**Background**

Gas and power-grid operators and police forces patrol long lines on foot or by hired helicopter. They want their own battery-powered six-rotor drone that carries a camera along the line and lives in a patrol van. They buy by tender, about 100 aircraft a year, and compare bids on flight time, readiness and price.

**Goals**

- Carry 5 kg on the camera mount, which must bear 100 N downwards in all.
- Fly 60 minutes at 45 km/h with a 1 kg camera, and 30 minutes with 5 kg.
- Hold position in wind force 6 (13.8 m/s) and fly in moderate rain, from -10 to +50 °C.
- Land under control after one motor stops.
- Let the crew cut all motors by radio even if the flight computer hangs.
- Survive a level landing at 2 m/s with full payload and fly again.
- Be ready to fly in 10 minutes and take a fresh battery in 2, with gloves and no tools. Nothing that comes off may go back where it makes the aircraft unsafe.

**Constraints**

- Ready to fly: at most 2.3 m across.
- Stowed: the body fits a locker of 700 x 700 x 450 mm, and no loose piece is longer than 900 mm.
- Take-off mass with payload stays below 25 kg, the limit of the operators' permits.
- Existing cameras hang from a bought quick-release socket with four M3 holes on a 30.5 mm square, fed from the battery at up to 4 A. They are up to 120 mm tall and must not touch the ground in a hard landing.
- Production cost is to stay under €7,000 without camera.
- The maker is a metal and plastics job shop. It cannot lay up laminates and has no heat treatment for aluminium.

The designer's answer:

## What the flight asks of six rotors

I budget 11.7 kg without payload. Counting the pieces in aluminium gives about 13.3 kg, still to be weighed, so I size on 13.3 kg empty and 18.3 kg (180 N) loaded.

With 26 in propellers each disc is 0.34 m². Hovering empty takes 22 N a rotor, or 111 W of ideal power. At an assumed 0.7 for the rotor and 0.82 for motor and controller, that is about 1,150 W in all. A 12S5P pack of 43.2 V and 30 Ah holds 1,296 Wh, an hour with a tenth left.

| Rotor axis | Torque | Thrust |
|---|---|---|
| Hover with 5 kg, about 2,760 rpm | 0.9 N m | 30 N |
| Motor rating, 17 A | 1.4 N m | 45 N |
| Controller limit, 22 A, 3,700 rpm | 1.8 N m | 54 N |

Total thrust is 1.8 times the loaded weight. In force 6, an assumed drag area of 0.15 m² gives 18 N, an 8° lean. If one motor stops, its opposite idles and four carry 45 N each.

## Arms that come apart, and a battery drawer

| Choice | Taken | Rejected |
|---|---|---|
| Propeller | 26 in on a 1,400 mm circle: 2,060 mm over the tips, 40 mm between discs | 29 in fills the 2.3 m and saves a tenth of hover power, but the loose branch grows to 898 mm of the 900 allowed |
| Arms | Three Y arms: a loose branch is 781 mm with its propeller in line | Six radial arms that unplug at the body leave about 930 mm loose; joints further out would need six clamped roots, not three |
| Stowing | Branches unplug | Folding down: 429 mm of branch under an axis 333 mm high hits the ground |
| Battery | Drawer from the tail, under the arms | A roof hatch opens the avionics to rain at every swap |

The drawer puts the pack's centre 54 mm aft, which moves the aircraft's centre of mass about 21 mm (5.3 x 54 / 13.3) before the avionics in the nose pull it back. The rear rotors carry about 1 N more each.

## Branch, fork and stem

I size the structure on 60 N a motor.

- **Branch**, 30 x 0.6 tube: 60 N x 382 mm / 399 mm³ = 57 MPa at the end of its fitting.
- **Stem**, 44 x 1.5 tube: 120 N x 522 mm / 2,058 mm³ = 30 MPa at the outer clamp. Two split clamps between the decks hold it. A motor out twists it with 60 N x 350 mm = 21 N m, so a key screw backs the clamps.
- **Joint**: the branch's fitting plugs 22 mm into the fork. A hand-turned M42 x 1.5 collar clamps its flange, and a leaf pawl clicks into the collar's flutes to keep it from shaking loose, which a vibration test must show.
- **Hand**: each fork nose has two keys, 90° apart for clockwise branches and 60° for anticlockwise ones. A single key would let in a branch of the wrong hand upside down, until its plug stopped it 5 mm out, where the collar already reaches the thread. Two keys stop it 15 mm out however it is turned, 3 mm short of the thread.
- **Propeller**: plain hubs would take either hand. Two 2 mm pins therefore stand 6.5 mm out of each motor's hub, 12 mm from the axis on clockwise motors and 7 mm on anticlockwise ones, and only a propeller of that hand has holes for them. They stand 15° off the line across the blades, which keeps out an upturned propeller too. The 14 mm screws pass 8.5 mm of plate and hub and reach 5.5 mm into the motor, so on a wrong propeller they end 1 mm short of the thread. The pins lie opposite each other and keep the balance.

The arms' low modes lie at an estimated 24 to 31 Hz, below the rotors' 39 Hz in hover. The rotors pass through them on run-up, so I ask for propellers balanced to 4 g mm.

## The motor seat as heat sink

One milled seat carries the motor above and the speed controller below, through a thermal pad. In forward flight a two-blade propeller rocks the seat twice a turn. Its 4.1 mm plate is therefore unpierced at the neck apart from a 1 mm recess, and runs into the web with an R3 fillet.

## Legs that are their own springs

A 2 m/s landing brings 18.3 x 2² / 2 = 37 J. On ice the skids slide, and an estimated 3.7 kN puts 925 N x 172 mm = 159 N m on each leg.

An 18 x 4 bow of 6061-T6 yields at 143 N m and collapses at 222. An 18 x 2 bow collapses at 142, so it fails. Bending at R90 stretches the outer fibre by 18/180 = 10%. 7075-T6 tube would crack and the shop can't heat-treat it afterwards, so of the gear's tubes only the straight skids are 7075.

## Camera mount

Four isolators of 8 N/mm give 13 Hz with 5 kg. The camera's plate presses on them from above and the socket hangs through a window in the hanger, so a torn isolator doesn't drop it. In a hard landing they run out of travel, hence 4 mm 7075-T6 for hanger and plate.

## Materials and processes at 100 a year

| Pieces | Material | Process and what it asks |
|---|---|---|
| Battery bay | 5052-H32, 1.2 mm | Laser, folded; inside radius 1.2 |
| Decks | 6061-T6, 1.5 mm | Laser; flat |
| Clamps, bearer, gear rails and caps | 6061-T6 | Milled from flat bar; one outline each |
| Stems, branches | 6061-T6 tube | Sawn, drilled in jigs |
| Forks | A356, bought in T6 | Investment-cast round a soluble core, noses turned |
| Root fittings; collars | 7075-T6; 6061-T6 | Turned, anodised |
| Motor seats | 6061-T6 | Milled |
| Shells | PC, 1.3 mm | Vacuum-formed; 3° draft |
| Hood, door, lips, nose panel, tees, braces, guides | PA12 | Sintered powder; no tool |
| Pod covers | PA6-GF30 | Injection-moulded; 600 of each a year carry a small tool |
| Bows; skids | 6061-T6; 7075-T6 | Bent cold; sawn |
| Payload hanger and plate | 7075-T6 | Laser |

Motors, propellers, pack, plugs, radios, satellite receiver, compasses, fans and camera socket are bought. The shop drills motor hubs and propellers for their pins in jigs.

## Current, heat and the stop

Six motors draw 102 A rated and 132 A at peak; pack and drawer socket are rated 150 A. Each branch has its own 30 A fuse, so a short takes out one motor.

With 5 kg I allow 46 A. The pack's 29 mΩ then makes 61 W. Two fans blow along its ribs, and after 35 minutes it is an estimated 14 K above the air.

The radio's relay sets a latch that opens all six stop transistors without the flight computer. The power board watches the relay's lead through a resistor across the contact: on a break it refuses to start the motors, and in flight it reports one.

A full pack gives 50.4 V, and the camera socket is rated 50 V. A regulator on the power board holds the camera's supply to 49 V; at 4 A it sheds at most 1.4 x 4 = 5.6 W. Compasses sit down at the skids, away from the main current. The compass and camera leads unplug at four sealed M8 sockets in the belly.

## Order of assembly and service

1. Guides and socket go into the bay, then the lower deck, hood and lower shell.
2. The gear is bonded up, clamped under the bay, and the camera mount hung from it.
3. Power board, wired stems, upper deck and flight controller follow.
4. Branches are built on the bench and plugged in.
5. Upper shell, propellers, pack and door close it.

Six screws lift the upper shell for service. Two quarter-turn knobs open the door, and a catch stops the pack after 110 mm so that it can't tip out.

## Check against the brief

- **5 kg and 100 N**: met; the isolators sag 3.1 mm and the hanger sees about 18 MPa, where 7075-T6 yields at about 500.
- **60 minutes with 1 kg**: to be tested, and at risk. Hovering gives about 54 minutes with a tenth left in the pack; cruise must save the rest, drawing at most 1,296 x 0.9 = 1,166 W in all. I must work out its power before release; if it is higher, the aircraft must lose mass or the pack must grow.
- **30 minutes with 5 kg**: to be tested; estimate 35, with the same reserve.
- **Wind and rain**: to be tested. The body sheds rain but isn't sealed.
- **-10 to +50 °C**: to be tested; the pack should reach 64 °C against cells rated to 80.
- **One motor out**: to be tested. Heading control is given up, and loaded motors run at their rating.
- **Radio stop**: to be tested, and tried before each flight, because the resistor shows a broken lead but not a relay that sticks. A lead that breaks in flight still stops nothing; the crew is told and must land. That gap stays open; a second relay on a lead of its own would close it. The aircraft carries no stop button: under the chin it would draw a hand in under turning blades.
- **2 m/s landing**: to be tested; by estimate the bows just yield on ice, and the skids on ground that grips. Both need a stronger section or softer feet, to be sized so that they stay below yield.
- **Ready in 10 minutes, battery in 2**: to be tested with gloves on; neither needs tools.
- **Refitting**: met for branches, propellers and the belly's plugs, missed for two things that only the workshop takes off. The two keys keep out a branch that is upside down or of the wrong hand, 3 mm before its collar reaches the thread, and the pins do the same for a propeller, 1 mm before its screws do. The two compasses' plugs fit each other's sockets. Swapped compass plugs do no harm: both compasses share one CAN bus, on which each keeps its own address. A motor unscrewed from its seat, however, also fits a branch of the other hand, where its pins take a propeller that then turns backwards. The three arms' throttle plugs fit each other's sockets on the flight controller, and swapped ones drive the wrong motors. In fact all ten 4-way sockets there take each other's plugs, as do the two 6-way ones beside them and the four 4-way ones on the power board. After either job the workshop must run each motor alone, without its propeller, and check that it is the one called for and turns the way its pins say. That doesn't close the miss: the motor seats still need a locating pin placed by hand of rotation, and the signal plugs different keys or pole counts.
- **2.3 m across**: met, 2,060 mm.
- **Stowage**: met; body 580 x 597 x 386 mm in a locker of 700 x 700 x 450, branch 781 mm of the 900 allowed.
- **Camera height and socket**: the socket fits, and its supply of at most 49 V stays within its 50 V rating. It stands 168 mm up with 5 kg; about 140 mm should remain in a hard landing for cameras of up to 120 mm, to be tested.
- **Below 25 kg**: met on the estimate of 18.3 kg, though 1.6 kg over my own budget.
- **€7,000**: not costed yet, which must be done before release. Formed shells, untooled nylon pieces and aluminium tube instead of bought carbon serve it.

One more weak spot: with a 1 kg camera the isolators stand at about 28 Hz, too near the rotors' 39 Hz in hover to isolate. Light cameras need a softer set, still to be chosen.

design.py (build123d, millimetres) builds the pieces and their assembly, and ends with product, the parts list, where each made piece names the folder of its shop programs. Its other words: bodies: what moves as one, the first standing still; joins: how the copies of a body hold; joints: a tree, each at 0 in the pose drawn; after: joints that move first; holds_by: the pair that keeps a setting, or hand, or load; stops: copies that meet at the end of a range; followers: pushed along until they touch; cables: drawn only; order: each copy with the way it comes from, and how far; show: about six seconds of the product at work; comes_out: pulls right out; limbs: a latch, tab or flap that bends as part of its piece; yearly: how many are made in a year; spec: the ratings, loads, sizes and flows of such a product; drives: what moves each axis; tools: tool points with their payload; balances: it walks, flies, swims or balances. Part 1 of 4:

FILE: design.py
"""Y-arm patrol hexacopter: 1400 mm motor circle, 26 in propellers, 12S battery, 5 kg payload."""
import math
from functools import cache

from build123d import *

# The tail points to +x. The body's pieces are measured from the centre of the motor circle, at the height of the arms.

# ---- Layout
ARM_Z = 333
MOTOR_CIRCLE = 700
FORK_R = 292
STEM_ANGLES = (-120, 0, 120)
MOTOR_AHEAD, MOTOR_ASIDE = MOTOR_CIRCLE * math.cos(math.radians(30)) - FORK_R, MOTOR_CIRCLE / 2
BRANCH_LENGTH = math.hypot(MOTOR_AHEAD, MOTOR_ASIDE)
BRANCH_ANGLE = math.degrees(math.atan2(MOTOR_ASIDE, MOTOR_AHEAD))
GLUE = 0.1
M3_CLEAR, M4_CLEAR, M4_COUNTERBORE = 3.4, 4.5, 7.5
TAP_DRILL = {3: 2.5, 4: 3.3}
CLINCH_HOLE = {3: 4.2, 4: 5.4}
INSERT_D, INSERT_L = 4, 4

# ---- Shells. Rows: x, half width, height above the seam, depth below it, fullness above, fullness below
HULL = [(-238, 7, 3, 4, 2.2, 2.2), (-235, 21, 9, 11, 2.2, 2.2), (-228, 36, 17, 22, 2.2, 2.3), (-216, 50, 25, 35, 2.2, 2.4),
        (-198, 63, 32, 49, 2.2, 2.5), (-173, 75, 39, 60, 2.2, 2.6), (-141, 86, 45, 66, 2.2, 2.7), (-105, 93, 50, 69, 2.2, 2.8),
        (-60, 98, 53, 70, 2.2, 2.9), (-15, 98, 53, 68, 2.2, 3), (30, 96, 49, 63, 2.1, 3), (70, 92, 43, 56, 2.1, 3),
        (110, 86, 36, 47, 2, 3), (145, 74, 30, 38, 2, 2.7), (175, 59, 26.5, 30, 2, 2.4), (200, 43, 24.6, 26, 2, 2.2),
        (222, 30, 24, 24, 2, 2), (245, 24, 24, 24, 2, 2)]
FAIRING = [(60, 50, 38, 38, 2.2, 2.2), (90, 44, 35, 35, 2.2, 2.2), (120, 33, 30, 30, 2.1, 2.1), (148, 26, 25, 25, 2, 2), (172, 24, 24, 24, 2, 2)]
FAIRING_BLEND = 25
SHELL_WALL, SHELL_DRAFT = 1.3, 3
SHELL_END, SEAM = 110, 0.3
CHIN_Z = -62  # flat under the nose
TUB_Z, TUB_FRONT, TUB_RAKE, TUB_HALF, TUB_FLARE, TUB_CORNER, TUB_EDGE = -116, -86, 20, 79, 5, 14, 6
PANEL_X, PANEL_LENGTH, PANEL_WIDTH, PANEL_LAP = -134, 126, 82, 6
SLOT_X, SLOT_Z, SLOT_WIDTH, SLOT_HEIGHT = 16, -68, 6, 24
LIP_WALL, LIP_ABOVE, LIP_BELOW, LIP_GAP = 1.6, 11, 8, 0.2
NOSE_LIP_END, FLANK_LIP = -112, (5, 102)
SHELL_SCREW_X, SHELL_SCREW_Z = (-150, 50, 160), 6
BUTTON_AT, LAMP_AT, VENT_AT, ANTENNA_AT = (-146, -18), (-124, -18), (-124, 18), (-118, 40)
BUTTON_HOLE, LAMP_HOLE, VENT_HOLE, ANTENNA_HOLE = 7.2, 6.2, 6.2, 6.5
# The body sheds rain but is not sealed: two fans in the lee of the nose blow 7 l/s along the pack's ribs and out of the slots and louvres.
# With the payload the pack makes 61 W for 35 min and loses 2.9 W/K: it ends 14 K above the air, at 64 C on the hottest day
FAN_Y, FAN_Z, FAN_SIZE, FAN_T, FAN_PITCH, FAN_HOLE, GUARD_T = 22, -88, 40, 15, 32, 38, 1.4
DRAIN_AT, DRAIN_HOLE = (-66, 69), 4
# What leaves the belly unplugs there. Rows: poles, y and the way the lead leaves; the poles differ, so only the two compasses' plugs fit each other's sockets
BELLY_PORTS = {"payload supply": (3, -28, 90), "payload signals": (8, 28, -90), "left compass": (4, -56, -90), "right compass": (4, 56, 90)}
BELLY_X, BELLY_HOLE, GROMMET_Y, GROMMET_HOLE = -71, 10.2, 43, 7

# ---- Decks and stem clamps
DECK_T = 1.5
STEM_D, STEM_WALL, STEM_START = 44, 1.5, 33
CLAMP_R, CLAMP_T, CLAMP_WIDTH, CLAMP_HEIGHT, CLAMP_GAP = (39, 79), 10, 63, 25, 0.3
CLAMP_PITCH, CLAMP_SEAT, CLAMP_DECK_PITCH = 53, 8, 35
CAP_CORNER, UPPER_LOBE = 5, 46  # caps and upper deck stay 3 clear of the shell
DECK_THREAD, SADDLE_THREAD = (5.5, 7.5), (10, 13)
LOWER_DECK_Z, UPPER_DECK_Z = -CLAMP_HEIGHT - DECK_T, CLAMP_HEIGHT
DECK_NOSE, DECK_END, TONGUE_END, TONGUE_WAIST = -197, 176, -157, (-130, 26)
BEARER_X, BEARER_HALF, BEARER_ROOT, BEARER_FOOT, KEY_HOLE = 102, 73, 12, 5, 3.2
DECK_SCREW_X, DECK_SCREW_Y = (-22, 36, 166, BEARER_X), 67.5
POST_AT, LEAD_WINDOW_AT, PILOT_WINDOW_AT = (-100, 60), (-85, 46), (-81, 44)

# ---- Battery bay
SHEET_T, SHEET_R = 1.2, 1.2
BAY_FRONT, BAY_END, BAY_HALF, BAY_FLANGE = -60, 178, 75, 12
BULKHEAD_X, BULKHEAD_WIDTH, TAB_WIDTH, TAB_END, TAB_SCREW_AT = BAY_FRONT - SHEET_R - SHEET_T, 136, 44, -76, (-70, 14)
BAY_WINDOWS = ((-32, 36), (15, 36), (62, 36), (100, 18), (137, 38))  # x and length; the last lies behind the louvres
BAY_Z = TUB_Z + SHELL_WALL + 2 * GLUE
FLOOR_Z = BAY_Z + SHEET_T
GUIDE_T, GUIDE_LEG, GUIDE_FRONT, GUIDE_END, GUIDE_RAMP = 2.8, 14, -50, 177, (14, 2)
STOP_PAD_SIZE, STOP_PAD_T, STOP_PAD_Y, STOP_PAD_Z = (32, 11), 2, 50, (-98, -42)
# 60 cells 21700 of 6 Ah (12S5P) stand in seven staggered rows, 196 x 135; the 26 in front of them hold the main switch and the monitor
PACK_LENGTH, PACK_WIDTH, PACK_HEIGHT = 226, 140.5, 78.5
PACK_RIB, PACK_RIB_HEIGHT, PACK_RIB_PITCH, PACK_BUTTON_AT = 1.5, 2, 6, (-45, 20)
PACK_Z, PACK_FRONT = FLOOR_Z + GLUE + GUIDE_T, BULKHEAD_X + SHEET_T + STOP_PAD_T
PACK_X, PACK_END = PACK_FRONT + PACK_LENGTH / 2, PACK_FRONT + PACK_LENGTH
DRAWER_Z, DRAWER_PITCH, DRAWER_PLUG, DRAWER_REACH, DRAWER_SIZE, DRAWER_FLANGE = -42, 50, (34, 11), 17, (16, 40, 22), 4
TRAY_LENGTH, TRAY_WIDTH, TERMINAL_PITCH, TERMINAL_THREAD, LUG_T, LUG_REACH = 16, 32, 15, 7.5, 1.5, 20
TERMINAL_OUT = DRAWER_SIZE[2] + TRAY_LENGTH / 2
CATCH_X, CATCH_ROOT, CATCH_WIDTH, CATCH_T, CATCH_FIN, CATCH_TRAVEL, CATCH_LUG = 128, 172, 24, 3, 10, 110, 2.3
HOOD_HALF, HOOD_END, HOOD_TOP, HOOD_WALL, HOOD_GAP = 78, 180, -21, 1.8, 0.2
HOOD_Z = BAY_Z - HOOD_GAP - HOOD_WALL
LOUVRE_X, LOUVRE_Z, LOUVRE_WIDTH, LOUVRE_HEIGHT = (122, 133, 144), -88, 5, 38
FLOOR_VENT_X, FLOOR_VENT_Y, FLOOR_VENT_PITCH = 144, 37, 10
GASKET_T, GASKET_FREE = 2, 3
DOOR_X, DOOR_T, DOOR_TOP = HOOD_END + GASKET_T, 4, -24.5
RIB_T, RIB_DEPTH, RIB_HEIGHT, DOOR_POCKET, DOOR_KNUCKLE = 3, 9, 56, 2, 8
DOOR_PIN_X, DOOR_PIN_Z, DOOR_PIN_D, KNUCKLE_R, KNUCKLE_Y, KNUCKLE_WIDTH = DOOR_X + 1, HOOD_Z - 4.5, 3, 3.5, 45, 10
PAD_SIZE, PAD_Y, PAD_T, PAD_FREE = (24, 16), 28, 4, 5
KNOB_Y, KNOB_Z, KNOB_D, KNOB_HEIGHT, KNOB_SHAFT, KNOB_FLATS = 64, -62, 22, 10, 8, 6
WING_WIDTH, WING_HEIGHT = 6, 7
CAM_X, CAM_T, CAM_REACH, CAM_RIM, CAM_HUB, CAM_STEP, CAM_RAMP = 173, 2, 12.5, 9, 6.5, 3.5, (3, 1)
DETENT_R, DETENT_AT, FINGER_LENGTH, FINGER_T, FINGER_DEPTH = 1.5, 9.6, 18, 3, 7

# ---- Fork and plug-in branch, measured along the branch from the fork's centre
FORK_STEM, FORK_FACE, FORK_SPIGOT, FORK_CORE = 26, 27, 32, 36
FORK_SPIGOT_D = STEM_D - 2 * STEM_WALL - 4 * GLUE
NOSE_FACE, NOSE_CORE, NOSE_BORE, NOSE_FLOOR = 41, 30, 32, 15.5
LOCK_THREAD, LOCK_PITCH, LOCK_TURNS, LOCK_RELIEF = 42, 1.5, 8, 2.5
LUG_START, LUG_WIDTH, LUG_Z = 12, 16, -28
# Each nose has two keys, 90 degrees apart for clockwise branches and 60 for anticlockwise ones, so a branch of the wrong hand stops 15 out however it is turned,
# where its collar is 3 short of the thread. The first key clocks the branch; the second has room in its keyway
KEY_X, KEY_D, KEY_LENGTH, KEY_TIP, KEYWAY_WIDTHS, KEYWAY_DEPTH = 33, 3, 6, 13.7, (3.15, 4), 2.5
KEY_TURNS = {-1: (90, 0), 1: (-90, -30)}  # round the branch, from upright
ROOT_D, ROOT_START, FLANGE_D, FLANGE_END, BRANCH_START = NOSE_BORE - 0.1, 19.3, 39.4, 47, 58
COLLAR_D, COLLAR_START, COLLAR_END, COLLAR_THREAD, COLLAR_BORE, COLLAR_CHAMFER, RING_LEAD_IN = 47, 29, 52, 11, 39.6, 1.5, 1.2
# The pawl presses into a flute with 8 N and rides over a land with 18: about 0.3 N m for each click of 15 degrees
FLUTES, FLUTE_D, FLUTE_DEPTH, FLUTE_LENGTH = 24, 6, 0.6, 6.5
PAWL_T, PAWL_WIDTH, PAWL_ROOT, PAWL_TIP, PAWL_SCREW_AT, PAWL_THREAD = 0.4, 15, (12.5, 20), (30.5, 34.5), (16, 4.5), (6, 8.5)
ROLL_R, ROLL_ANGLE = FLUTE_D / 2, 240
# Dog-point set screws stand in pockets of plug and socket: they clock both within 1 degree, where the nose takes 2, and bear the push of mating
COUPLER_D, COUPLER_BORE, COUPLER_LIP, COUPLER_SEAT, COUPLER_PLAY, COUPLER_GAP, COUPLER_LEAD_IN = 14, 20, 18, 21, 0.2, 0.15, 0.8
SOCKET_BACK, SOCKET_FLANGE, SOCKET_NOSE, PLUG_END, PLUG_SCREW_X = 11, 3.5, 5.5, 41, 34
DOG_POINT, DOG_SINK = {3: (2, 1.5), 4: (2.5, 2)}, 0.4
SOCKET_SCREW_X = NOSE_FLOOR + SOCKET_FLANGE / 2
# An arm's four low modes lie at 24 to 31 Hz, a fifth under the rotors' 39 Hz in hover (46 with the payload), and the rotors run up through them;
# a thicker wall would lift them into the hover band. Full thrust gives 57 MPa in the tube
BRANCH_D, BRANCH_WALL = 30, 0.6
SPIGOT_D, SPIGOT_BORE, SPIGOT_LENGTH = BRANCH_D - 2 * BRANCH_WALL - 2 * GLUE, 22, 30
ROOT_END = BRANCH_START + SPIGOT_LENGTH
RING_BORE, RING_CORD, RING_GROOVE_D, RING_GROOVE_WIDTH, RING_X = 37, 1.5, 37.2, 2, 44.8
WALL_PIN_D, WALL_PIN_LENGTH, BRANCH_PIN_IN, STEM_PIN_IN = 3, 4, 8, 14

# ---- Motor pod, measured from the motor's axis
POD_R, POD_FOOT_R, POD_TOP, POD_BOTTOM, POD_WALL = 41, 36, 18.5, -19, 1.8
POD_NECK = [(-92, 17, 17, 17, 2, 2), (-76, 18, 17, 17, 2, 2), (-61, 21, 17, 17, 2.1, 2.1), (-48, 26, 17, 17, 2.2, 2.2),
            (-35, 32, 17, 17, 2.3, 2.2), (-22, 36, 17, 16, 2.3, 2.2), (-8, 37, 16, 15, 2.3, 2.2)]
POD_SCREWS = [(x, y) for x in (-16, 11) for y in (-26.5, 26.5)]
SEAT_ROOT, SEAT_ROOT_T, SEAT_ROOT_WIDTH, SEAT_SIZE, SEAT_PAD_D = -34, 5, 29.6, 44, 42
SEAT_UNDER, SEAT_TOP, MOTOR_Z = 12.6, POD_TOP - POD_WALL, 19
# In forward flight a two-blade propeller rocks its seat twice a turn, so the plate's neck is whole and runs into the web with a fillet
SEAT_NECK_X, SEAT_SHOULDER_X, SEAT_FILLET, SEAT_WEB_CORNER, SEAT_RECESS_WIDTH, SEAT_RECESS_DEPTH = -31, -27, 3, 2, 8, 1
MOTOR_BOLT_CIRCLE, SEAT_BORE, ESC_POST_D = 32, 14, 6
ESC_POST, ESC_PITCH, ESC_FRONT, ESC_BACK, ESC_WIDTH, BOARD_T = 1.6, 35, -28, 32, 44, 1.6
ESC_Z, GAP_PAD_T = SEAT_UNDER - ESC_POST, 2
ESC_SUPPLY_AT, ESC_PHASE_X, ESC_PHASE_PITCH = (-24.5, 7), 28.5, 7
PHASE_PLUG, PHASE_SLOT, PHASE_GRIP, PHASE_SOCKET, PHASE_HEAD = (18, 5), (22, 7), 1.2, (7, 21, 5), 2.5
PHASE_RIB, PHASE_LEAD_IN = (3.5, 12), 0.6
# Diameter, y and z in the tube, and y and z at the branch's plug and socket
BRANCH_LEADS = {"red": (3, ESC_SUPPLY_AT[1], -4, 3.5, -2), "black": (3, -ESC_SUPPLY_AT[1], -4, -3.5, -2), "grey": (1.8, 0, 3, 0, 4)}
BUSH_T, BUSH_GRIP, BUSH_IN, BUSH_SLIT, LEAD_GRIP, STEM_BUSH_BORE = 3, 0.6, 16, 0.6, 0.4, 30

# ---- Motor (81 x 8 stator, 36 slots, 42 poles; its inside and propeller (26 x 8.5 in)
MOTOR_D, MOTOR_HEIGHT, STATOR_D, STATOR_Z, STATOR_T, SLOTS, POLES = 88, 25, 81, 8, 8, 36, 42
PROP_Z, HUB_D, HUB_T, HUB_BOLT_CIRCLE, HUB_PILOT, HUB_PLATE_D = MOTOR_Z + MOTOR_HEIGHT + 3, 36, 7, 20, 4, 28
# Only a propeller of the motor's hand, the right way up, has holes for the two pins in its hub; any other sits so high on them that its screws end 1 short of the thread
PROP_PIN_D, PROP_PIN_LENGTH, PROP_PIN_PROUD, PROP_PIN_TURN, PROP_PIN_R = 2, 10, 6.5, 75, {-1: 12, 1: 7}
# Rows: radius, leading edge, trailing edge, rise of the blade's middle, pitch angle, thickness
BLADE = [(10, 13, -13, 3.5, 0, 6), (28, 15, -15, 4.5, 8, 6), (52, 23, -23, 7, 19, 5.5), (85, 32, -36, 8, 21, 5), (125, 35, -43, 9, 15, 4.5),
         (170, 34, -42, 13, 11, 4), (220, 30, -35, 18, 9, 3.2), (268, 25, -25, 24, 7, 2.5), (305, 18, -14, 30, 6, 1.8), (322, 12, -8, 33, 6, 1.3), (330, 5, -2, 34, 6, 1)]
BLADE_TURN = (-2, 0, 0, -3, 0, 0)

# ---- Landing gear, measured from the floor
# The bent bows of 6061-T6 and the straight skids of 7075-T6 are the springs for a level landing at 2 m/s with the payload
SKID_D, SKID_WALL, SKID_Y, SKID_Z, SKID_FRONT, SKID_END = 20, 2, 237, 15, -242, 224
BOW_D, BOW_WALL = 18, 4
BOW_BEND_R = 5 * BOW_D  # wide enough to bend 6061-T6 cold
STRUT_X, STRUT_PITCH, STRUT_RAKE, STRUT_LEAN, KNEE_HEIGHT = -9, 50, 8, 13, 176
GEAR_X, BOW_PITCH, BOW_ROOT_Y = 9, 94, 86
RAIL_Y, RAIL_WIDTH, RAIL_HEIGHT, RAIL_LENGTH, RAIL_GAP, RAIL_SCREW_PITCH = 65, 12, 12.5, 132, 0.2, 26
RAIL_WEB, RAIL_FIX_PITCH = 5, 36
BOW_Z = ARM_Z + BAY_Z - RAIL_HEIGHT
TEE_WALL, TEE_SOCKET, STRUT_START, BRACE_D, BRACE_SADDLE = 1.6, 38, 18, 14, 15
COMPASS_SIZE, COMPASS_AT, COMPASS_PLAY, COMPASS_SCREW_Z, COMPASS_THREAD = (22, 10, 12), (2.6, 0, 13), 0.2, 7, 5
COMPASS_LEAD_D, TIES_FROM_KNEE = 3, (-80, 68, 104)
FOOT_LENGTH, FOOT_WALL, FOOT_BORE = 52, 1.5, SKID_D - 0.7

# ---- Payload mount and avionics
PLATE_T = 4
HANGER_Z = BAY_Z - 2 * RAIL_HEIGHT - PLATE_T
# The payload's plate stands on four soft isolators: 32 N/mm, so 13 Hz with 5 kg and 20 Hz with 2
ISOLATOR_D, ISOLATOR_HEIGHT, ISOLATOR_PITCH, PAYLOAD_PITCH, SPACER_LENGTH = 15, 15, (48, 76), 30.5, 25
PAYLOAD_Z = HANGER_Z + PLATE_T + ISOLATOR_HEIGHT
MOUNT_Z = PAYLOAD_Z - SPACER_LENGTH
AFT_ANTENNA_AT = (85, 30)
POWER_X, POWER_SIZE, POWER_SCREW_X, POWER_PITCH, STANDOFF_L = -152, (88, 106), -11.5, (55, 68), 8
POWER_Z = LOWER_DECK_Z + STANDOFF_L
OUTLET_PITCH, PAYLOAD_OUTLET_X, INLET_PADS = 17, 6, {"red": (-3, 3.5), "black": (-14.5, -3.5)}
PILOT_X, PILOT_SIZE, PILOT_PITCH, DAMPER_D, DAMPER_HEIGHT = -76, 64, 55, 8, 8
PILOT_Z = UPPER_DECK_Z + DECK_T + DAMPER_HEIGHT
GNSS_X, GNSS_SIZE, GNSS_HEIGHT, GNSS_PITCH = -138, 34, 10, 24
RADIO_AT, RADIO_SIZE, RADIO_PITCH = (66, 49), (58, 28, 17), 44

FLOOR = (Align.CENTER, Align.CENTER, Align.MIN)
CEILING = (Align.CENTER, Align.CENTER, Align.MAX)
FLIP, AFT, FORE = Rot(180, 0, 0), Rot(0, 90, 0), Rot(0, -90, 0)
FAR = 600


# ======================================================================= Shapes that several pieces share
def arch(x, half, height, fullness):
    """Half a section across X. Fullness 2 is an ellipse, 3 is full; the sides lean in by the draft."""
    k = 8 / 3 * (2 ** (-1 / fullness) - 0.5)
    lean = math.tan(math.radians(SHELL_DRAFT)) * abs(height) * k
    guide = Edge.make_bezier((x, half, 0), (x, half - lean, k * height), (x, k * half, height), (x, 0, height))
    side = [guide.position_at(t / 3) for t in range(4)]
    points = side + [Vector(p.X, -p.Y, p.Z) for p in side[-2::-1]]
    ways = [Vector(0, -lean, way * k * height).normalized() * (guide.length / 3) for way in (1, -1)]
    return Wire([Edge.make_spline(points, ways, parameters=list(range(7)), scale=False), Edge.make_line(points[-1], points[0])])


def inset(rows, wall):
    """The rows of the surface that lies one wall further in."""
    out = []
    for k, (x, *sizes, full_up, full_down) in enumerate(rows):
        a, b = rows[max(k - 1, 0)], rows[min(k + 1, len(rows) - 1)]
        slopes = [(b[i] - a[i]) / (b[0] - a[0]) for i in (1, 2, 3)]
        shift = wall * math.sin(math.atan(sum(slopes) / 3)) if abs(sum(slopes)) > 0.3 else 0
        out.append((x + shift, *(size - wall * math.hypot(1, s) + shift * s for size, s in zip(sizes, slopes)), full_up, full_down))
    return [row for row in out if min(row[1:4]) > 1]


def half_loft(rows, side, wall=0):
    """What lies above (side 1) or below (side -1) the seam."""
    return Solid.make_loft([arch(x, half, up if side > 0 else -down, full_up if side > 0 else full_down)
                            for x, half, up, down, full_up, full_down in inset(rows, wall)])


def slab(x0=-FAR, x1=FAR, y0=-FAR, y1=FAR, z0=-FAR, z1=FAR):
    return Solid.make_box(x1 - x0, y1 - y0, z1 - z0, Plane((x0, y0, z0)))


def rod(start, way, d, length):
    return Solid.make_cylinder(d / 2, length, Plane(start, z_dir=way))


def turned(profile, axis=Axis.Z):
    """A solid of revolution from (radius, place along the axis)."""
    points = [(r, 0, s) if axis == Axis.Z else (s, r, 0) for r, s in profile]
    return Solid.revolve(Face(Wire.make_polygon(points)), 360, axis)


def blind_thread(d, thread_depth, drill_depth):
    """A tapped hole that goes down from z = 0; the drill's depth is that of its point."""
    core = TAP_DRILL[d] / 2
    return turned([(0, 0), (d / 2, 0), (d / 2, -thread_depth), (core, -thread_depth), (core, 0.6 * core - drill_depth), (0, -drill_depth)])


def pairs(x, y):
    return [(x, -y), (x, y)]


def grid(x, pitch_x, pitch_y):
    return [p for way in (-1, 1) for p in pairs(x + way * pitch_x / 2, pitch_y / 2)]


def tub_front(z):
    return TUB_FRONT - (z - TUB_Z) * math.tan(math.radians(TUB_RAKE))


@cache
def hull(side, wall=0):
    return half_loft(HULL, side, wall)


@cache
def skin(side, wall=0, run_on=0):
    """Half of the body with its stem fairings blended in. With run_on the fairings go on past their mouths."""
    fairing = half_loft(FAIRING, side, wall)
    if run_on:
        fairing = fairing + Solid.extrude(fairing.faces().sort_by(Axis.X)[-1], (run_on, 0, 0))
    whole = hull(side, wall).fuse(*(fairing.rotate(Axis.Z, a) for a in STEM_ANGLES[::2]))
    creases = [e for e in whole.edges() if abs(e.center().Z) > 8 and 50 < abs(e.center().Y) < 120]
    whole = whole.fillet(FAIRING_BLEND + wall, creases)
    if side > 0:
        return whole
    with BuildPart() as tub:
        for z, half in ((TUB_Z + wall, TUB_HALF), (-10, TUB_HALF + TUB_FLARE)):
            front = tub_front(z) + wall / math.cos(math.radians(TUB_RAKE))
            with BuildSketch(Plane.XY.offset(z)):
                with Locations((front, 0)):
                    RectangleRounded(SHELL_END + 40 - front, 2 * (half - wall), TUB_CORNER - wall, align=(Align.MIN, Align.CENTER))
        loft(ruled=True)
        fillet(tub.edges().group_by(Axis.Z)[0], TUB_EDGE - wall)
    return ((whole & slab(z0=CHIN_Z + wall)) + tub.part) & slab(x1=SHELL_END + run_on)


@cache
def shell_screw_planes():
    """Where the upper shell's screws enter, square to its surface."""
    hits = [hull(1).find_intersection_points(Axis((x, side * 200, SHELL_SCREW_Z), (0, -side, 0)))[0] for x in SHELL_SCREW_X for side in (-1, 1)]
    return [Plane(point, z_dir=normal) for point, normal in hits]


def panel_oval(grow):
    return Solid.extrude(Face(Wire(Edge.make_ellipse(PANEL_LENGTH / 2 + grow, PANEL_WIDTH / 2 + grow, Plane((PANEL_X, 0, 5))))), (0, 0, 80))


def lip(region, planes, sides=(1, -1)):
    """A strip along the seam that the shells lap onto, with a boss and an insert for each screw."""
    outside = SHELL_WALL + LIP_GAP
    with BuildPart() as strip:
        for side in sides:
            band = region & slab(z0=-LIP_BELOW, z1=LIP_ABOVE)
            room = hull(side, outside) & band
            add(room - hull(side, outside + LIP_WALL))
            for plane in planes if side > 0 else ():
                add(rod(plane.origin, -plane.z_dir, 2 * INSERT_D, 9) & room)
        for plane in planes:
            add(rod(plane.origin, -plane.z_dir, INSERT_D, 10), mode=Mode.SUBTRACT)
    return strip.part


# ======================================================================= Body
def make_upper_shell():
    with BuildPart() as shell:
        add(skin(1))
        add(skin(1, SHELL_WALL, 2), mode=Mode.SUBTRACT)
        split(bisect_by=Plane.XY.offset(SEAM))
        add(panel_oval(0), mode=Mode.SUBTRACT)
        for plane in shell_screw_planes():
            with Locations(plane):
                Cylinder(M3_CLEAR / 2, 8, mode=Mode.SUBTRACT)
    return shell.part


CHIN_HOLES = [(BUTTON_AT, BUTTON_HOLE), (LAMP_AT, LAMP_HOLE), (VENT_AT, VENT_HOLE), *((p, ANTENNA_HOLE) for p in pairs(*ANTENNA_AT))]
GROMMETS = pairs(BELLY_X, GROMMET_Y)
BELLY_HOLES = [*(((BELLY_X, y), BELLY_HOLE) for _, y, _ in BELLY_PORTS.values()), *((at, GROMMET_HOLE) for at in GROMMETS), *((at, DRAIN_HOLE) for at in pairs(*DRAIN_AT))]
# On the outside of the tub's front wall, with z pointing in
FAN_SEATS, FAN_SCREWS = [Pos(tub_front(FAN_Z), y, FAN_Z) * Rot(0, 90 - TUB_RAKE, 0) for y in (-FAN_Y, FAN_Y)], grid(0, FAN_PITCH, FAN_PITCH)
LOWER_SHELL_HOLES = [*((Pos(*at, CHIN_Z), d) for at, d in CHIN_HOLES), *((Pos(*at, TUB_Z), d) for at, d in BELLY_HOLES),
                     *((seat * Pos(*at), M3_CLEAR) for seat in FAN_SEATS for at in FAN_SCREWS)]


def rail_windows():
    with BuildSketch(mode=Mode.PRIVATE) as windows:
        with Locations(*pairs(GEAR_X, RAIL_Y)):
            RectangleRounded(RAIL_LENGTH + 2, RAIL_WIDTH + 2, 2.2)
    return windows.sketch


def air_slot():
    with BuildSketch(mode=Mode.PRIVATE) as slot:
        SlotOverall(SLOT_HEIGHT, SLOT_WIDTH, rotation=90)
    return slot.sketch


def make_lower_shell():
    with BuildPart() as shell:
        add(skin(-1))
        add(skin(-1, SHELL_WALL, 2), mode=Mode.SUBTRACT)
        split(bisect_by=Plane.YZ.offset(SHELL_END - SEAM), keep=Keep.BOTTOM)
        extrude(Plane.XY.offset(TUB_Z) * rail_windows(), 2 * SHELL_WALL, both=True, mode=Mode.SUBTRACT)
        extrude(Plane.XZ * Pos(SLOT_X, SLOT_Z) * air_slot(), 2 * TUB_HALF, both=True, mode=Mode.SUBTRACT)
        for at, d in (*LOWER_SHELL_HOLES, *((seat, FAN_HOLE) for seat in FAN_SEATS)):
            with Locations(at):
                Cylinder(d / 2, 8, mode=Mode.SUBTRACT)
    return shell.part


def make_nose_panel():
    """The window over the satellite receiver: flush with the shell, bonded from inside on its lap."""
    under = SHELL_WALL + LIP_GAP
    with BuildPart() as panel:
        add(hull(1) & panel_oval(-0.3))
        add(hull(1, under) & panel_oval(PANEL_LAP))
        add(hull(1, under + 1.2), mode=Mode.SUBTRACT)
    return panel.part


def make_nose_lip():
    return lip(slab(x1=NOSE_LIP_END), shell_screw_planes()[:2])


def make_left_flank_lip():
    return lip(slab(*FLANK_LIP, y1=0), shell_screw_planes()[2:3])


def make_right_flank_lip():
    with BuildPart() as strip:
        add(mirror(make_left_flank_lip(), Plane.XZ, mode=Mode.PRIVATE))
    return strip.part


def shoulder(wall):
    """The hood's top, which rises from the square bay to the upper shell's rim."""
    rim = [(x, half - 2.5 * wall) for x, half, *_ in HULL if x >= SHELL_END]
    end = HOOD_END - wall
    foot = [(SHELL_END, HOOD_HALF - wall), (140, HOOD_HALF - wall), (end - 12, HOOD_HALF - wall), (end, HOOD_HALF - 12 - wall), (end + 2 - wall, 36), (end + 4 - 2 * wall, 8)]
    with BuildPart() as top:
        for z, points in ((HOOD_TOP, foot), (0, rim)):
            with BuildSketch(Plane.XY.offset(z)):
                with BuildLine():
                    Spline(*points)
                    Spline(*((x, -y) for x, y in points))
                    Line(*pairs(*points[0]))
                    Line(*pairs(*points[-1]))
                make_face()
        loft(ruled=True)
    return top.part


def make_bay_hood():
    """Covers the bay behind the lower shell, frames the door and closes the tail under the stem."""
    tail, sleeve_r, inner = HULL[-1][0], HULL[-1][1], BAY_HALF + HOOD_GAP
    with BuildPart() as hood:
        with BuildSketch(Plane.YZ.offset(SHELL_END)) as box:
            with Locations((0, HOOD_Z)):
                Rectangle(2 * HOOD_HALF, HOOD_TOP - HOOD_Z, align=(Align.CENTER, Align.MIN))
            fillet(box.vertices().group_by(Axis.Y)[0], 5)
        extrude(amount=HOOD_END - SHELL_END)
        add(shoulder(0))
        add(rod((HOOD_END, 0, 0), (1, 0, 0), 2 * sleeve_r - 0.4, tail - HOOD_END) & slab(z1=0))
        add(shoulder(HOOD_WALL) & slab(x1=tail - 20), mode=Mode.SUBTRACT)
        # Spigot that is bonded into the lower shell's end
        add(skin(-1, SHELL_WALL + LIP_GAP) & slab(x0=SHELL_END - 6, z0=HOOD_Z + 12, z1=-0.5))
        add(lip(slab(SHELL_END + 2, 205), shell_screw_planes()[4:], sides=(1,)))
        # Room for the bay, the door's opening and the stem
        with BuildSketch(Plane.YZ.offset(SHELL_END - 8)) as room:
            with Locations((0, BAY_Z - HOOD_GAP)):
                Rectangle(2 * inner, HOOD_TOP - 1.5 - BAY_Z, align=(Align.CENTER, Align.MIN))
            fillet(room.vertices().group_by(Axis.Y)[0], SHEET_R + SHEET_T)
        extrude(amount=BAY_END - SHELL_END + 8, mode=Mode.SUBTRACT)
        add(shoulder(HOOD_WALL).translate((0, 0, -2)) & slab(x1=BAY_END, z1=HOOD_TOP + 0.1, y0=-inner + 2, y1=inner - 2), mode=Mode.SUBTRACT)
        add(slab(SHELL_END - 8, SHELL_END, -inner, inner, HOOD_TOP - 3), mode=Mode.SUBTRACT)
        add(slab(BAY_END - 1, HOOD_END + 1, -BAY_HALF + SHEET_T, BAY_HALF - SHEET_T, FLOOR_Z, LOWER_DECK_Z - 2), mode=Mode.SUBTRACT)
        add(rod((SHELL_END, 0, 0), (1, 0, 0), STEM_D + 0.6, tail), mode=Mode.SUBTRACT)
        # Cooling slots, and a recess in each wall for the latch cams
        with BuildSketch(Plane.XZ):
            with Locations(*((x, LOUVRE_Z) for x in LOUVRE_X)):
                SlotOverall(LOUVRE_HEIGHT, LOUVRE_WIDTH, rotation=90)
        extrude(amount=HOOD_HALF + 1, both=True, mode=Mode.SUBTRACT)
        with BuildSketch(Plane.XY.offset(HOOD_Z)):  # those in the floor
            with Locations(*pairs(FLOOR_VENT_X, FLOOR_VENT_Y)):
                with GridLocations(0, FLOOR_VENT_PITCH, 1, 3):
                    SlotOverall(LOUVRE_HEIGHT, LOUVRE_WIDTH)
        extrude(amount=HOOD_WALL, mode=Mode.SUBTRACT)
        with Locations((CAM_X - CAM_T / 2, 0, KNOB_Z)):
            Box(CAM_T + 2, 2 * (KNOB_Y + CAM_REACH + 0.6), 2 * CAM_RIM, mode=Mode.SUBTRACT)
        # A springy tongue in the floor catches the pack before it can tip out; drawing its fin aft lets the pack go
        add(slab(CATCH_X - 1, CATCH_ROOT, -CATCH_WIDTH / 2 - 1, CATCH_WIDTH / 2 + 1, z1=BAY_Z), mode=Mode.SUBTRACT)
        back, barb, fin = HOOD_Z + CATCH_T, PACK_Z - 0.4, HOOD_Z - CATCH_FIN
        with BuildSketch(Plane.XZ):
            Polygon((CATCH_X, fin), (CATCH_X + CATCH_T, fin), (CATCH_X + CATCH_T, HOOD_Z), (BAY_END, HOOD_Z), (BAY_END, back), (CATCH_X + 10, back),
                    (CATCH_X + 2, barb), (CATCH_X, barb), align=None)
        extrude(amount=CATCH_WIDTH / 2, both=True)
        # Hinge lugs; their tails stop the door when it hangs open
        stop = DOOR_PIN_X - (DOOR_X + DOOR_T - DOOR_PIN_X)
        for y in (-KNUCKLE_Y, KNUCKLE_Y):
            with BuildSketch(Plane.XZ.offset(y)):
                with Locations((DOOR_PIN_X, DOOR_PIN_Z)):
                    Circle(KNUCKLE_R)
                Polygon((HOOD_END - 14, HOOD_Z + 0.5), (stop - 4, DOOR_PIN_Z - 9), (stop, DOOR_PIN_Z - 9), (stop, DOOR_PIN_Z), (HOOD_END, HOOD_Z + 0.5), align=None)
                with Locations((DOOR_PIN_X, DOOR_PIN_Z)):
                    Circle(DOOR_PIN_D / 2, mode=Mode.SUBTRACT)
            extrude(amount=KNUCKLE_WIDTH / 2, both=True)
    return hood.part


def latch_places():
    """On the door: the cam's face is z = 0, and x points to the bay's wall."""
    return [Pos(CAM_X - DOOR_X, side * KNOB_Y, KNOB_Z) * AFT * Rot(0, 0, side * 90) for side in (-1, 1)]


def latch_seat():
    """The knob's boss, the post that stops the cam at both ends of its quarter turn, and the finger that clicks into its notches."""
    panel, post = DOOR_X - CAM_X + DOOR_POCKET, (BAY_HALF - KNOB_Y - 2.6, -CAM_HUB - 4)
    with BuildPart(mode=Mode.PRIVATE) as seat:
        Cylinder(CAM_HUB + 1, panel, align=FLOOR)
        add(slab(-RIB_T, post[0], post[1], 0, 0, panel))
        add(slab(CAM_STEP, post[0], post[1], -CAM_HUB, -CAM_T, 0))
        add(slab(-DETENT_AT - FINGER_T - 2, 2 - DETENT_AT, 1 - RIB_HEIGHT / 2, -FINGER_LENGTH, -CAM_T, panel))
        with BuildSketch(Plane.XY.offset(-CAM_T)):
            with Locations((-DETENT_AT, DETENT_R + 0.5)):
                Rectangle(FINGER_T, FINGER_LENGTH + DETENT_R + 0.5, align=(Align.MAX, Align.MAX))
            with Locations((-DETENT_AT, 0)):
                Circle(DETENT_R)
        extrude(amount=FINGER_DEPTH)
    return seat.part


def make_battery_door():
    """Its origin lies on its inner face."""
    foot, pin = DOOR_PIN_Z + KNUCKLE_R + 0.8, DOOR_PIN_X - DOOR_X
    with BuildPart() as door:
        with BuildSketch(Plane.YZ):
            with Locations((0, foot)):
                RectangleRounded(2 * HOOD_HALF, DOOR_TOP - foot, 5, align=(Align.CENTER, Align.MIN))
        extrude(amount=DOOR_T)
        chamfer(door.edges().group_by(Axis.X)[-1], 0.8)
        # A frame of ribs between the two latches keeps the door flat on its gasket
        inner = Plane.YZ.offset(-RIB_DEPTH).shift_origin((-RIB_DEPTH, 0, KNOB_Z))
        with BuildSketch(inner):
            RectangleRounded(2 * KNOB_Y, RIB_HEIGHT, 6)
        extrude(amount=RIB_DEPTH)
        with BuildSketch(inner):
            RectangleRounded(2 * (KNOB_Y - RIB_T), RIB_HEIGHT - 2 * RIB_T, 6 - RIB_T)
        extrude(amount=RIB_DEPTH + DOOR_POCKET, mode=Mode.SUBTRACT)
        for y in (side * KNUCKLE_Y + way * ((KNUCKLE_WIDTH + DOOR_KNUCKLE) / 2 + 0.3) for side in (-1, 1) for way in (-1, 1)):
            with BuildSketch(Plane.XZ.offset(y)):
                with Locations((DOOR_T / 2, DOOR_PIN_Z)):
                    Rectangle(DOOR_T, KNUCKLE_R + 3, align=(Align.CENTER, Align.MIN))
                with Locations((pin, DOOR_PIN_Z)):
                    Circle(KNUCKLE_R)
                    Circle(DOOR_PIN_D / 2 + 0.15, mode=Mode.SUBTRACT)
            extrude(amount=DOOR_KNUCKLE / 2, both=True)
        with Locations(*latch_places()):
            add(latch_seat())
        # Two lands carry the pads that keep the pack home
        with BuildSketch(Plane.YZ.offset(DOOR_POCKET)):
            with Locations((-PAD_Y, KNOB_Z), (PAD_Y, KNOB_Z)):
                RectangleRounded(*PAD_SIZE, 3)
        extrude(amount=PACK_END + PAD_T - DOOR_X - DOOR_POCKET)
        for y in (-KNOB_Y, KNOB_Y):
            add(rod((-20, y, KNOB_Z), (1, 0, 0), KNOB_SHAFT + 0.3, 40), mode=Mode.SUBTRACT)
    return door.part


# ======================================================================= Arms
def branch_planes():
    return [Plane.XY.rotated((0, 0, side * BRANCH_ANGLE)) for side in (-1, 1)]


THREAD_ROOT, THREAD_START = LOCK_THREAD / 2 - 1.1, FORK_FACE + LOCK_RELIEF
NOSE_PROFILE = [(THREAD_ROOT, THREAD_START), (LOCK_THREAD / 2, THREAD_START), (LOCK_THREAD / 2, NOSE_FACE - 1), (LOCK_THREAD / 2 - 1, NOSE_FACE)]
NOSE_INSIDE = [(NOSE_BORE / 2 + 0.5, NOSE_FACE), (NOSE_BORE / 2, NOSE_FACE - 0.5), (NOSE_BORE / 2, NOSE_FLOOR), (NOSE_CORE / 2, NOSE_FLOOR)]


@cache
def fork_blank(stock=0):
    """The fork's outside; as it is cast, with machining stock on its two noses."""
    with BuildPart() as fork:
        with BuildSketch() as plan:
            Rectangle(FORK_STEM, STEM_D, align=(Align.MAX, Align.CENTER))
            with Locations(*(p.location for p in branch_planes())):
                Rectangle(FORK_FACE, STEM_D, align=(Align.MIN, Align.CENTER))
            corners = plan.vertices().sort_by_distance((0, 0, 0))
            fillet(corners[:2], 25)
            fillet(corners[2], 4)
        extrude(amount=STEM_D / 2, both=True)
        ends = [Plane.YZ.offset(-FORK_STEM), *(Plane(p.x_dir * FORK_FACE, z_dir=p.x_dir) for p in branch_planes())]
        fillet([e for e in fork.edges().filter_by(Plane.XY) if all(abs(p.to_local_coords(e.center()).Z) > 0.01 for p in ends)], STEM_D / 2 - 0.5)
        spigot = FORK_STEM + FORK_SPIGOT
        add(turned([(0, 1 - FORK_STEM), (FORK_SPIGOT_D / 2, 1 - FORK_STEM), (FORK_SPIGOT_D / 2, 0.8 - spigot), (FORK_SPIGOT_D / 2 - 0.8, -spigot), (0, -spigot)], Axis.X))
        r = LOCK_THREAD / 2 + stock
        nose = [(r, FORK_FACE - 1), (r, NOSE_FACE + stock)] if stock else [(THREAD_ROOT, FORK_FACE - 1), *NOSE_PROFILE]
        for plane in branch_planes():
            with Locations(plane):
                add(turned([(0, FORK_FACE - 1), *nose, (0, NOSE_FACE + stock)], Axis.X))
            with BuildSketch(plane.offset(LUG_Z)):
                with Locations((LUG_START, 0)):
                    RectangleRounded(FORK_FACE - LUG_START - 0.5, LUG_WIDTH, 4, align=(Align.MIN, Align.CENTER))
            extrude(amount=-LUG_Z - NOSE_CORE / 2)
    return fork.part


def fork_cores():
    """The cable way: a core for the stem and one for each branch, mitred where they meet."""
    side = (180 + BRANCH_ANGLE) / 2
    cores = []
    for way, d, bounds in ((180, FORK_CORE, (side, 360 - side)), (BRANCH_ANGLE, NOSE_CORE, (0, side)), (-BRANCH_ANGLE, NOSE_CORE, (-side, 0))):
        rim = [Vector(150, 0, -50).rotate(Axis.Z, a) for a in (bounds[0], way, bounds[1])]
        sector = Solid.extrude(Face(Wire.make_polygon([(0, 0, -50), *rim])), (0, 0, 100))
        along = Vector(1, 0, 0).rotate(Axis.Z, way)
        cores.append(rod(along * -5, along, d, FORK_STEM + FORK_SPIGOT + 17) & sector)
    return cores


def wall_hole(x):
    """For a short pin that clocks a bonded joint: it lies at the side, where the tube is hardly bent, and leaves the cable way clear."""
    return rod((x, 0, 0), (0, 1, 0), WALL_PIN_D, STEM_D)


def key_places(side):
    """The tips of a nose's two keys, with z pointing out."""
    return [Rot(turn, 0, 0) * Pos(KEY_X, 0, KEY_TIP) for turn in KEY_TURNS[side]]


def make_fork():
    """Each nose is threaded for a collar and bored for a branch, whose keys lie under the thread; the lug beneath it holds the collar's pawl and the socket's set screw."""
    with BuildPart() as fork:
        add(fork_blank())
        add([*fork_cores(), wall_hole(-FORK_STEM - STEM_PIN_IN)], mode=Mode.SUBTRACT)
        for side, plane in zip((-1, 1), branch_planes()):
            with Locations(plane):
                add(turned([(0, NOSE_FACE), *NOSE_INSIDE, (0, NOSE_FLOOR)], Axis.X), mode=Mode.SUBTRACT)
                add([*(place * rod((0, 0, 0), (0, 0, 1), KEY_D, STEM_D / 2 - KEY_TIP) for place in key_places(side)),
                     rod((SOCKET_SCREW_X, 0, 0), (0, 0, -1), 3, -LUG_Z)], mode=Mode.SUBTRACT)
                add([Pos(*at, LUG_Z) * FLIP * blind_thread(3, *PAWL_THREAD) for at in pairs(*PAWL_SCREW_AT)], mode=Mode.SUBTRACT)
    return fork.part


FLANGE_R, BORE_STEP = FLANGE_D / 2, FLANGE_END + 2
ROOT_INNER_END = [(ROOT_D / 2 - 0.6, ROOT_START), (ROOT_D / 2, ROOT_START + 0.6), (ROOT_D / 2, NOSE_FACE), (FLANGE_R, NOSE_FACE)]
ROOT_GROOVE = [(r, RING_X + way * RING_GROOVE_WIDTH / 2) for r, way in ((FLANGE_R, -1), (RING_GROOVE_D / 2, -1), (RING_GROOVE_D / 2, 1), (FLANGE_R, 1))]
ROOT_OUTER_END = [(FLANGE_R, FLANGE_END - 0.3), (FLANGE_R - 0.3, FLANGE_END), (BRANCH_D / 2, FLANGE_END), (BRANCH_D / 2, BRANCH_START), (SPIGOT_D / 2, BRANCH_START),
                  (SPIGOT_D / 2, ROOT_END - 0.6), (SPIGOT_D / 2 - 0.6, ROOT_END)]
ROOT_INSIDE = [(SPIGOT_BORE / 2, ROOT_END), (SPIGOT_BORE / 2, BORE_STEP), (COUPLER_BORE / 2, BORE_STEP - 0.6), (COUPLER_BORE / 2, COUPLER_SEAT),
               (COUPLER_LIP / 2, COUPLER_SEAT), (COUPLER_LIP / 2, ROOT_START)]


def keyway(width):
    with BuildSketch(mode=Mode.PRIVATE) as slot:
        SlotCenterPoint(((ROOT_START + KEY_X) / 2, 0), (KEY_X + 0.5, 0), width)
    return slot.sketch


def root_fitting(side):
    """Plugs into the fork, clocked by the first key before the contacts meet; the collar clamps its flange on the fork's nose. The angle between the keyways is the propeller's hand."""
    with BuildPart() as root:
        add(turned(ROOT_INNER_END + ROOT_GROOVE + ROOT_OUTER_END + ROOT_INSIDE, Axis.X))
        for turn, width in zip(KEY_TURNS[side], KEYWAY_WIDTHS):
            extrude(Rot(turn, 0, 0) * Pos(0, 0, ROOT_D / 2) * FLIP * keyway(width), KEYWAY_DEPTH, mode=Mode.SUBTRACT)
        add([rod((PLUG_SCREW_X, 0, 0), (0, 0, -1), 4, ROOT_D), wall_hole(BRANCH_PINS[0])], mode=Mode.SUBTRACT)
    return root.part


def make_clockwise_root_fitting():
    return root_fitting(-1)


def make_anticlockwise_root_fitting():
    return root_fitting(1)


COLLAR_RELIEF, RING_SEAT = COLLAR_START + COLLAR_THREAD, COLLAR_START + COLLAR_THREAD + LOCK_RELIEF
COLLAR_CORE, FLUTE_CIRCLE = LOCK_THREAD - LOCK_PITCH, COLLAR_D - 2 * FLUTE_DEPTH + FLUTE_D
COLLAR_OUTSIDE = [(COLLAR_D / 2 - COLLAR_CHAMFER, COLLAR_START), (COLLAR_D / 2, COLLAR_START + COLLAR_CHAMFER), (COLLAR_D / 2, FLANGE_END - 1), (BRANCH_D / 2 + 3.5, COLLAR_END)]
COLLAR_THREADED = [(LOCK_THREAD / 2, COLLAR_START), (LOCK_THREAD / 2, COLLAR_RELIEF), (LOCK_THREAD / 2 + 0.2, COLLAR_RELIEF), (LOCK_THREAD / 2 + 0.2, RING_SEAT)]
COLLAR_BORED = [(COLLAR_CORE / 2, RING_SEAT), (COLLAR_BORE / 2, RING_SEAT + RING_LEAD_IN), (COLLAR_BORE / 2, FLANGE_END), (BRANCH_D / 2 + 0.25, FLANGE_END), (BRANCH_D / 2 + 0.25, COLLAR_END)]


def make_lock_collar():
    """A knurled union nut, captive on its branch, with flutes for the pawl. The O-ring passes clear of its thread and up a cone of 20 degrees onto its seat."""
    with BuildPart() as collar:
        add(turned(COLLAR_OUTSIDE + (COLLAR_THREADED + COLLAR_BORED)[::-1], Axis.X))
        with BuildSketch(Plane.YZ.offset(COLLAR_START)):
            with PolarLocations(FLUTE_CIRCLE / 2, FLUTES):
                Circle(FLUTE_D / 2)
        extrude(amount=FLUTE_LENGTH, mode=Mode.SUBTRACT)
    return collar.part


def pawl_leaf():
    (start, bend), (roll, end), half = PAWL_ROOT, PAWL_TIP, PAWL_WIDTH / 2
    with BuildSketch(mode=Mode.PRIVATE) as leaf:
        Polygon((start, -half), (bend, -half), (end, 1.5 - half), (end, 0), (roll - 1, 0), (bend, half), (start, half), align=None)
        fillet(leaf.vertices().filter_by(lambda v: abs(v.Y) > 1 and v.X != bend), 2)
        with Locations(*pairs(*PAWL_SCREW_AT)):
            Circle(1.6, mode=Mode.SUBTRACT)
    return leaf.sketch

def make_collar_pawl():
    """A leaf under the lug whose rolled end clicks into the collar's flutes; drawn free, 0.5 into its flute"""
    with BuildPart() as pawl:
        extrude(pawl_leaf(), PAWL_T, dir=(0, 0, 1))
        with BuildSketch(Plane.XZ):
            with Locations((PAWL_TIP[0], 0)):
                Rectangle(PAWL_TIP[1] - PAWL_TIP[0], PAWL_T, align=Align.MIN)
        revolve(axis=Axis((0, 0, ROLL_R), (1, 0, 0)), revolution_arc=ROLL_ANGLE)
    return pawl.part


def tube(d, wall, start, end, pins=()):
    with BuildPart() as length:
        with BuildSketch(Plane.YZ.offset(start)):
            Circle(d / 2)
            Circle(d / 2 - wall, mode=Mode.SUBTRACT)
        extrude(amount=end - start)
        for x in pins:
            add(wall_hole(x), mode=Mode.SUBTRACT)
    return length.part


STEM_END, BRANCH_END = FORK_R - FORK_STEM, BRANCH_LENGTH + SEAT_ROOT
STEM_PINS, BRANCH_PINS = (STEM_END - STEM_PIN_IN,), (BRANCH_START + BRANCH_PIN_IN, BRANCH_END - BRANCH_PIN_IN)


def make_stem():
    """The key screw's tip enters the hole underneath: it sets the motors upright and backs the clamps against twist."""
    with BuildPart() as stem:
        add(tube(STEM_D, STEM_WALL, STEM_START, STEM_END, STEM_PINS))
        with Locations((CLAMP_R[0], 0)):
            Cylinder(KEY_HOLE / 2, STEM_D, align=CEILING, mode=Mode.SUBTRACT)
    return stem.part


def make_branch():
    return tube(BRANCH_D, BRANCH_WALL, BRANCH_START, BRANCH_END, BRANCH_PINS)


# ======================================================================= Motor pods
@cache
def pod_body(side, wall=0):
    """Half of the pod: a bowl round the motor's axis and a neck that flares from the branch."""
    height, rim_r, edge = (POD_TOP, POD_R - 1, 3) if side > 0 else (POD_BOTTOM, POD_FOOT_R, 5)
    with BuildPart() as pod:
        with BuildSketch(Plane.XZ) as section:
            Polygon((0, 0), (POD_R - wall, 0), (rim_r - wall, height - side * wall), (0, height - side * wall), align=None)
            fillet(section.vertices().sort_by_distance((rim_r, height, 0))[0], edge - wall)
        revolve(axis=Axis.Z)
        add(half_loft(POD_NECK, side, wall))
    return pod.part


def pod_bosses(side):
    with BuildPart() as bosses:
        if side > 0:
            with Locations(*POD_SCREWS):
                Cone(2.6, 2.9, SEAT_TOP + 0.5, align=FLOOR)
                Cone(1.25, 1.02, SEAT_TOP - 0.5, align=FLOOR, mode=Mode.SUBTRACT)
        else:
            with Locations(*POD_SCREWS):
                Cone(4.6, 4.2, -POD_BOTTOM, align=CEILING)
            add(pod_body(side, POD_WALL / 2), mode=Mode.INTERSECT)
    return bosses.part


def pod_openings(side):
    """Above: the motor seat's pad and the motor's plug. Below: screw wells and a drain."""
    with BuildPart() as openings:
        if side > 0:
            with BuildSketch(Plane.XY.offset(SEAT_TOP - 0.01)):
                Circle(SEAT_PAD_D / 2 + 0.2)
            extrude(amount=3, taper=-2)
            with BuildSketch(Plane.XY.offset(SEAT_TOP - 0.01)):
                with Locations((ESC_PHASE_X, 0)):
                    SlotOverall(*PHASE_SLOT, rotation=90)
            extrude(amount=3)
        else:
            with Locations(*((x, y, -2) for x, y in POD_SCREWS)):
                Cone(3.2, 2.9, 1 - POD_BOTTOM, align=CEILING)
                Cone(1.7, 1.6, 2, align=FLOOR)
            with Locations((0, 0, POD_BOTTOM + POD_WALL + 0.01)):
                Cone(1.7, 1.5, 3, align=CEILING)
    return openings.part


def pod_cover(side):
    with BuildPart() as cover:
        add(pod_body(side))
        add(pod_body(side, POD_WALL), mode=Mode.SUBTRACT)
        add(pod_bosses(side))
        add(pod_openings(side), mode=Mode.SUBTRACT)
    return cover.part


def make_upper_pod_cover():
    return pod_cover(1)


def make_lower_pod_cover():
    return pod_cover(-1)


def blade_section(radius, lead, trail, rise, pitch, thick, hand):
    """A cambered section; hand 1 turns anticlockwise, seen from above."""
    chord, along = lead - trail, Vector(0, hand * math.cos(math.radians(pitch)), math.sin(math.radians(pitch)))
    up, camber = Vector(0, -hand * along.Z, abs(along.Y)), chord * min(pitch, 12) / 300
    at = lambda share, height: Vector(radius, 0, rise) + along * (lead - share * chord) + up * height
    faces = [Edge.make_spline([at(0, 0), *(at(share, camber * bow + way * thick / 2 * full) for share, bow, full in ((0.1, 0.45, 0.75), (0.35, 1, 1), (0.7, 0.75, 0.65))), at(1, 0)],
                              parameters=[0, 0.16, 0.4, 0.72, 1]) for way in (1, -1)]
    return Wire(faces)


def prop_pins(hand):
    """Where the two pins for this hand stand on a motor's hub."""
    return [tuple(Vector(PROP_PIN_R[hand], 0).rotate(Axis.Z, PROP_PIN_TURN + a))[:2] for a in (0, 180)]


def propeller(hand):
    with BuildPart() as prop:
        blade = Solid.make_loft([blade_section(*row, hand) for row in BLADE])
        Cylinder(HUB_D / 2, HUB_T, align=FLOOR)
        add([blade, blade.rotate(Axis.Z, 180)])
        Cylinder(HUB_PILOT / 2 + 0.02, 3 * HUB_T, mode=Mode.SUBTRACT)
        with PolarLocations(HUB_BOLT_CIRCLE / 2, 4, 45):
            Cylinder(1.6, 3 * HUB_T, mode=Mode.SUBTRACT)
        with Locations(*prop_pins(hand)):
            Cylinder(PROP_PIN_D / 2 + 0.1, 3 * HUB_T, mode=Mode.SUBTRACT)
    return prop.part


def make_clockwise_propeller():
    return propeller(-1)


def make_anticlockwise_propeller():
    return propeller(1)


# ======================================================================= Landing gear
STRUT_WAY = Vector(math.sin(math.radians(STRUT_RAKE)), 0, math.cos(math.radians(STRUT_RAKE)))


def skid_place(side):
    """The frame of a leg: on the skid's axis between the struts, leaning with them."""
    return Pos(STRUT_X, side * SKID_Y, SKID_Z) * Rot(side * STRUT_LEAN, 0, 0)


def bow_points(end):
    """Foot, knee and root of the front (end -1) or rear (end 1) bow, from left to right."""
    leg = lambda side, s: (skid_place(side) * Pos(Vector(end * STRUT_PITCH / 2, 0, 0) + STRUT_WAY * s)).position
    root = lambda side: Vector(GEAR_X + end * BOW_PITCH / 2, side * BOW_ROOT_Y, BOW_Z)
    return [leg(-1, STRUT_START), leg(-1, KNEE_HEIGHT), root(-1), root(1), leg(1, KNEE_HEIGHT), leg(1, STRUT_START)]


def bow(end):
    points = bow_points(end)
    with BuildPart() as hoop:
        with BuildLine() as path:
            start = points[0]
            for a, corner, b in zip(points, points[1:], points[2:]):
                come, go = (corner - a).normalized(), (b - corner).normalized()
                cut = BOW_BEND_R * math.tan(math.radians(come.get_angle(go)) / 2)
                Line(start, corner - come * cut)
                start = corner + go * cut
                TangentArc(corner - come * cut, start, tangent=come)
            Line(start, points[-1])
        with BuildSketch(Plane(points[0], z_dir=points[1] - points[0])):
            Circle(BOW_D / 2)
            Circle(BOW_D / 2 - BOW_WALL, mode=Mode.SUBTRACT)
        sweep(path=path.wire())
    return hoop.part


def knee(end, side):
    """A bow's corner on one side, and the ways from there to its root and to its foot."""
    foot, corner, root = bow_points(end)[::-side][:3]
    return corner, (root - corner).normalized(), (foot - corner).normalized()


def make_front_bow():
    return bow(-1)


def make_rear_bow():
    return bow(1)


def make_skid():
    return tube(SKID_D, SKID_WALL, SKID_FRONT, SKID_END)


def make_skid_tee():
    """Bonded on the skid; the two struts are bonded into its sockets, and a compass is screwed into the web between them, 350 from the main current."""
    feet = [Vector(end * STRUT_PITCH / 2, 0, 0) for end in (-1, 1)]
    half = STRUT_PITCH / 2 + 18
    with BuildPart() as tee:
        outer, bore = SKID_D / 2 + TEE_WALL + GLUE, SKID_D / 2 + GLUE
        add(turned([(0, -half), (outer - 0.8, -half), (outer, 3 - half), (outer, half - 3), (outer - 0.8, half), (0, half)], Axis.X))
        x, _, floor = COMPASS_AT
        web = COMPASS_SIZE[1] / 2 + COMPASS_PLAY + TEE_WALL
        add(slab(x - STRUT_PITCH / 2, x + STRUT_PITCH / 2, -web, web, 0, floor + COMPASS_SIZE[2]))
        with BuildSketch(Plane.XY.offset(floor)):
            with Locations((x, 0)):
                RectangleRounded(*(size + 2 * COMPASS_PLAY for size in COMPASS_SIZE[:2]), 2)
        extrude(amount=COMPASS_SIZE[2], mode=Mode.SUBTRACT)
        for foot in feet:
            with Locations(Plane(foot, z_dir=STRUT_WAY)):
                r = BOW_D / 2 + GLUE
                add(turned([(0, 0), (r + TEE_WALL, 0), (r + TEE_WALL, TEE_SOCKET - 6), (r + 1, TEE_SOCKET), (0, TEE_SOCKET)]))
                add(turned([(0, 0), (r - BOW_WALL, 0), (r - BOW_WALL, STRUT_START), (r, STRUT_START), (r, TEE_SOCKET - 0.3), (r + 0.3, TEE_SOCKET), (0, TEE_SOCKET)]), mode=Mode.SUBTRACT)
        add([rod((-half, 0, 0), (1, 0, 0), 2 * bore, 2 * half), rod((x, 0, floor + COMPASS_SCREW_Z), (0, 1, 0), M3_CLEAR, web)], mode=Mode.SUBTRACT)
    return tee.part


def knee_middle(end, side):
    """Where a straight saddle lies best on the middle of a knee's bend, and the bow's way there toward the body."""
    corner, up, down = knee(end, side)
    inward = BOW_BEND_R * (1 / math.sin(math.radians(up.get_angle(down)) / 2) - 1) + BRACE_SADDLE ** 2 / (16 * BOW_BEND_R)
    return corner + (up + down).normalized() * inward, (up - down).normalized()


def brace_plane(side):
    """From the middle of the front knee to that of the rear one, with y along the bows."""
    (front, front_way), (rear, rear_way) = (knee_middle(end, side) for end in (-1, 1))
    return Plane(front, x_dir=rear - front, z_dir=(rear - front).cross(front_way + rear_way))
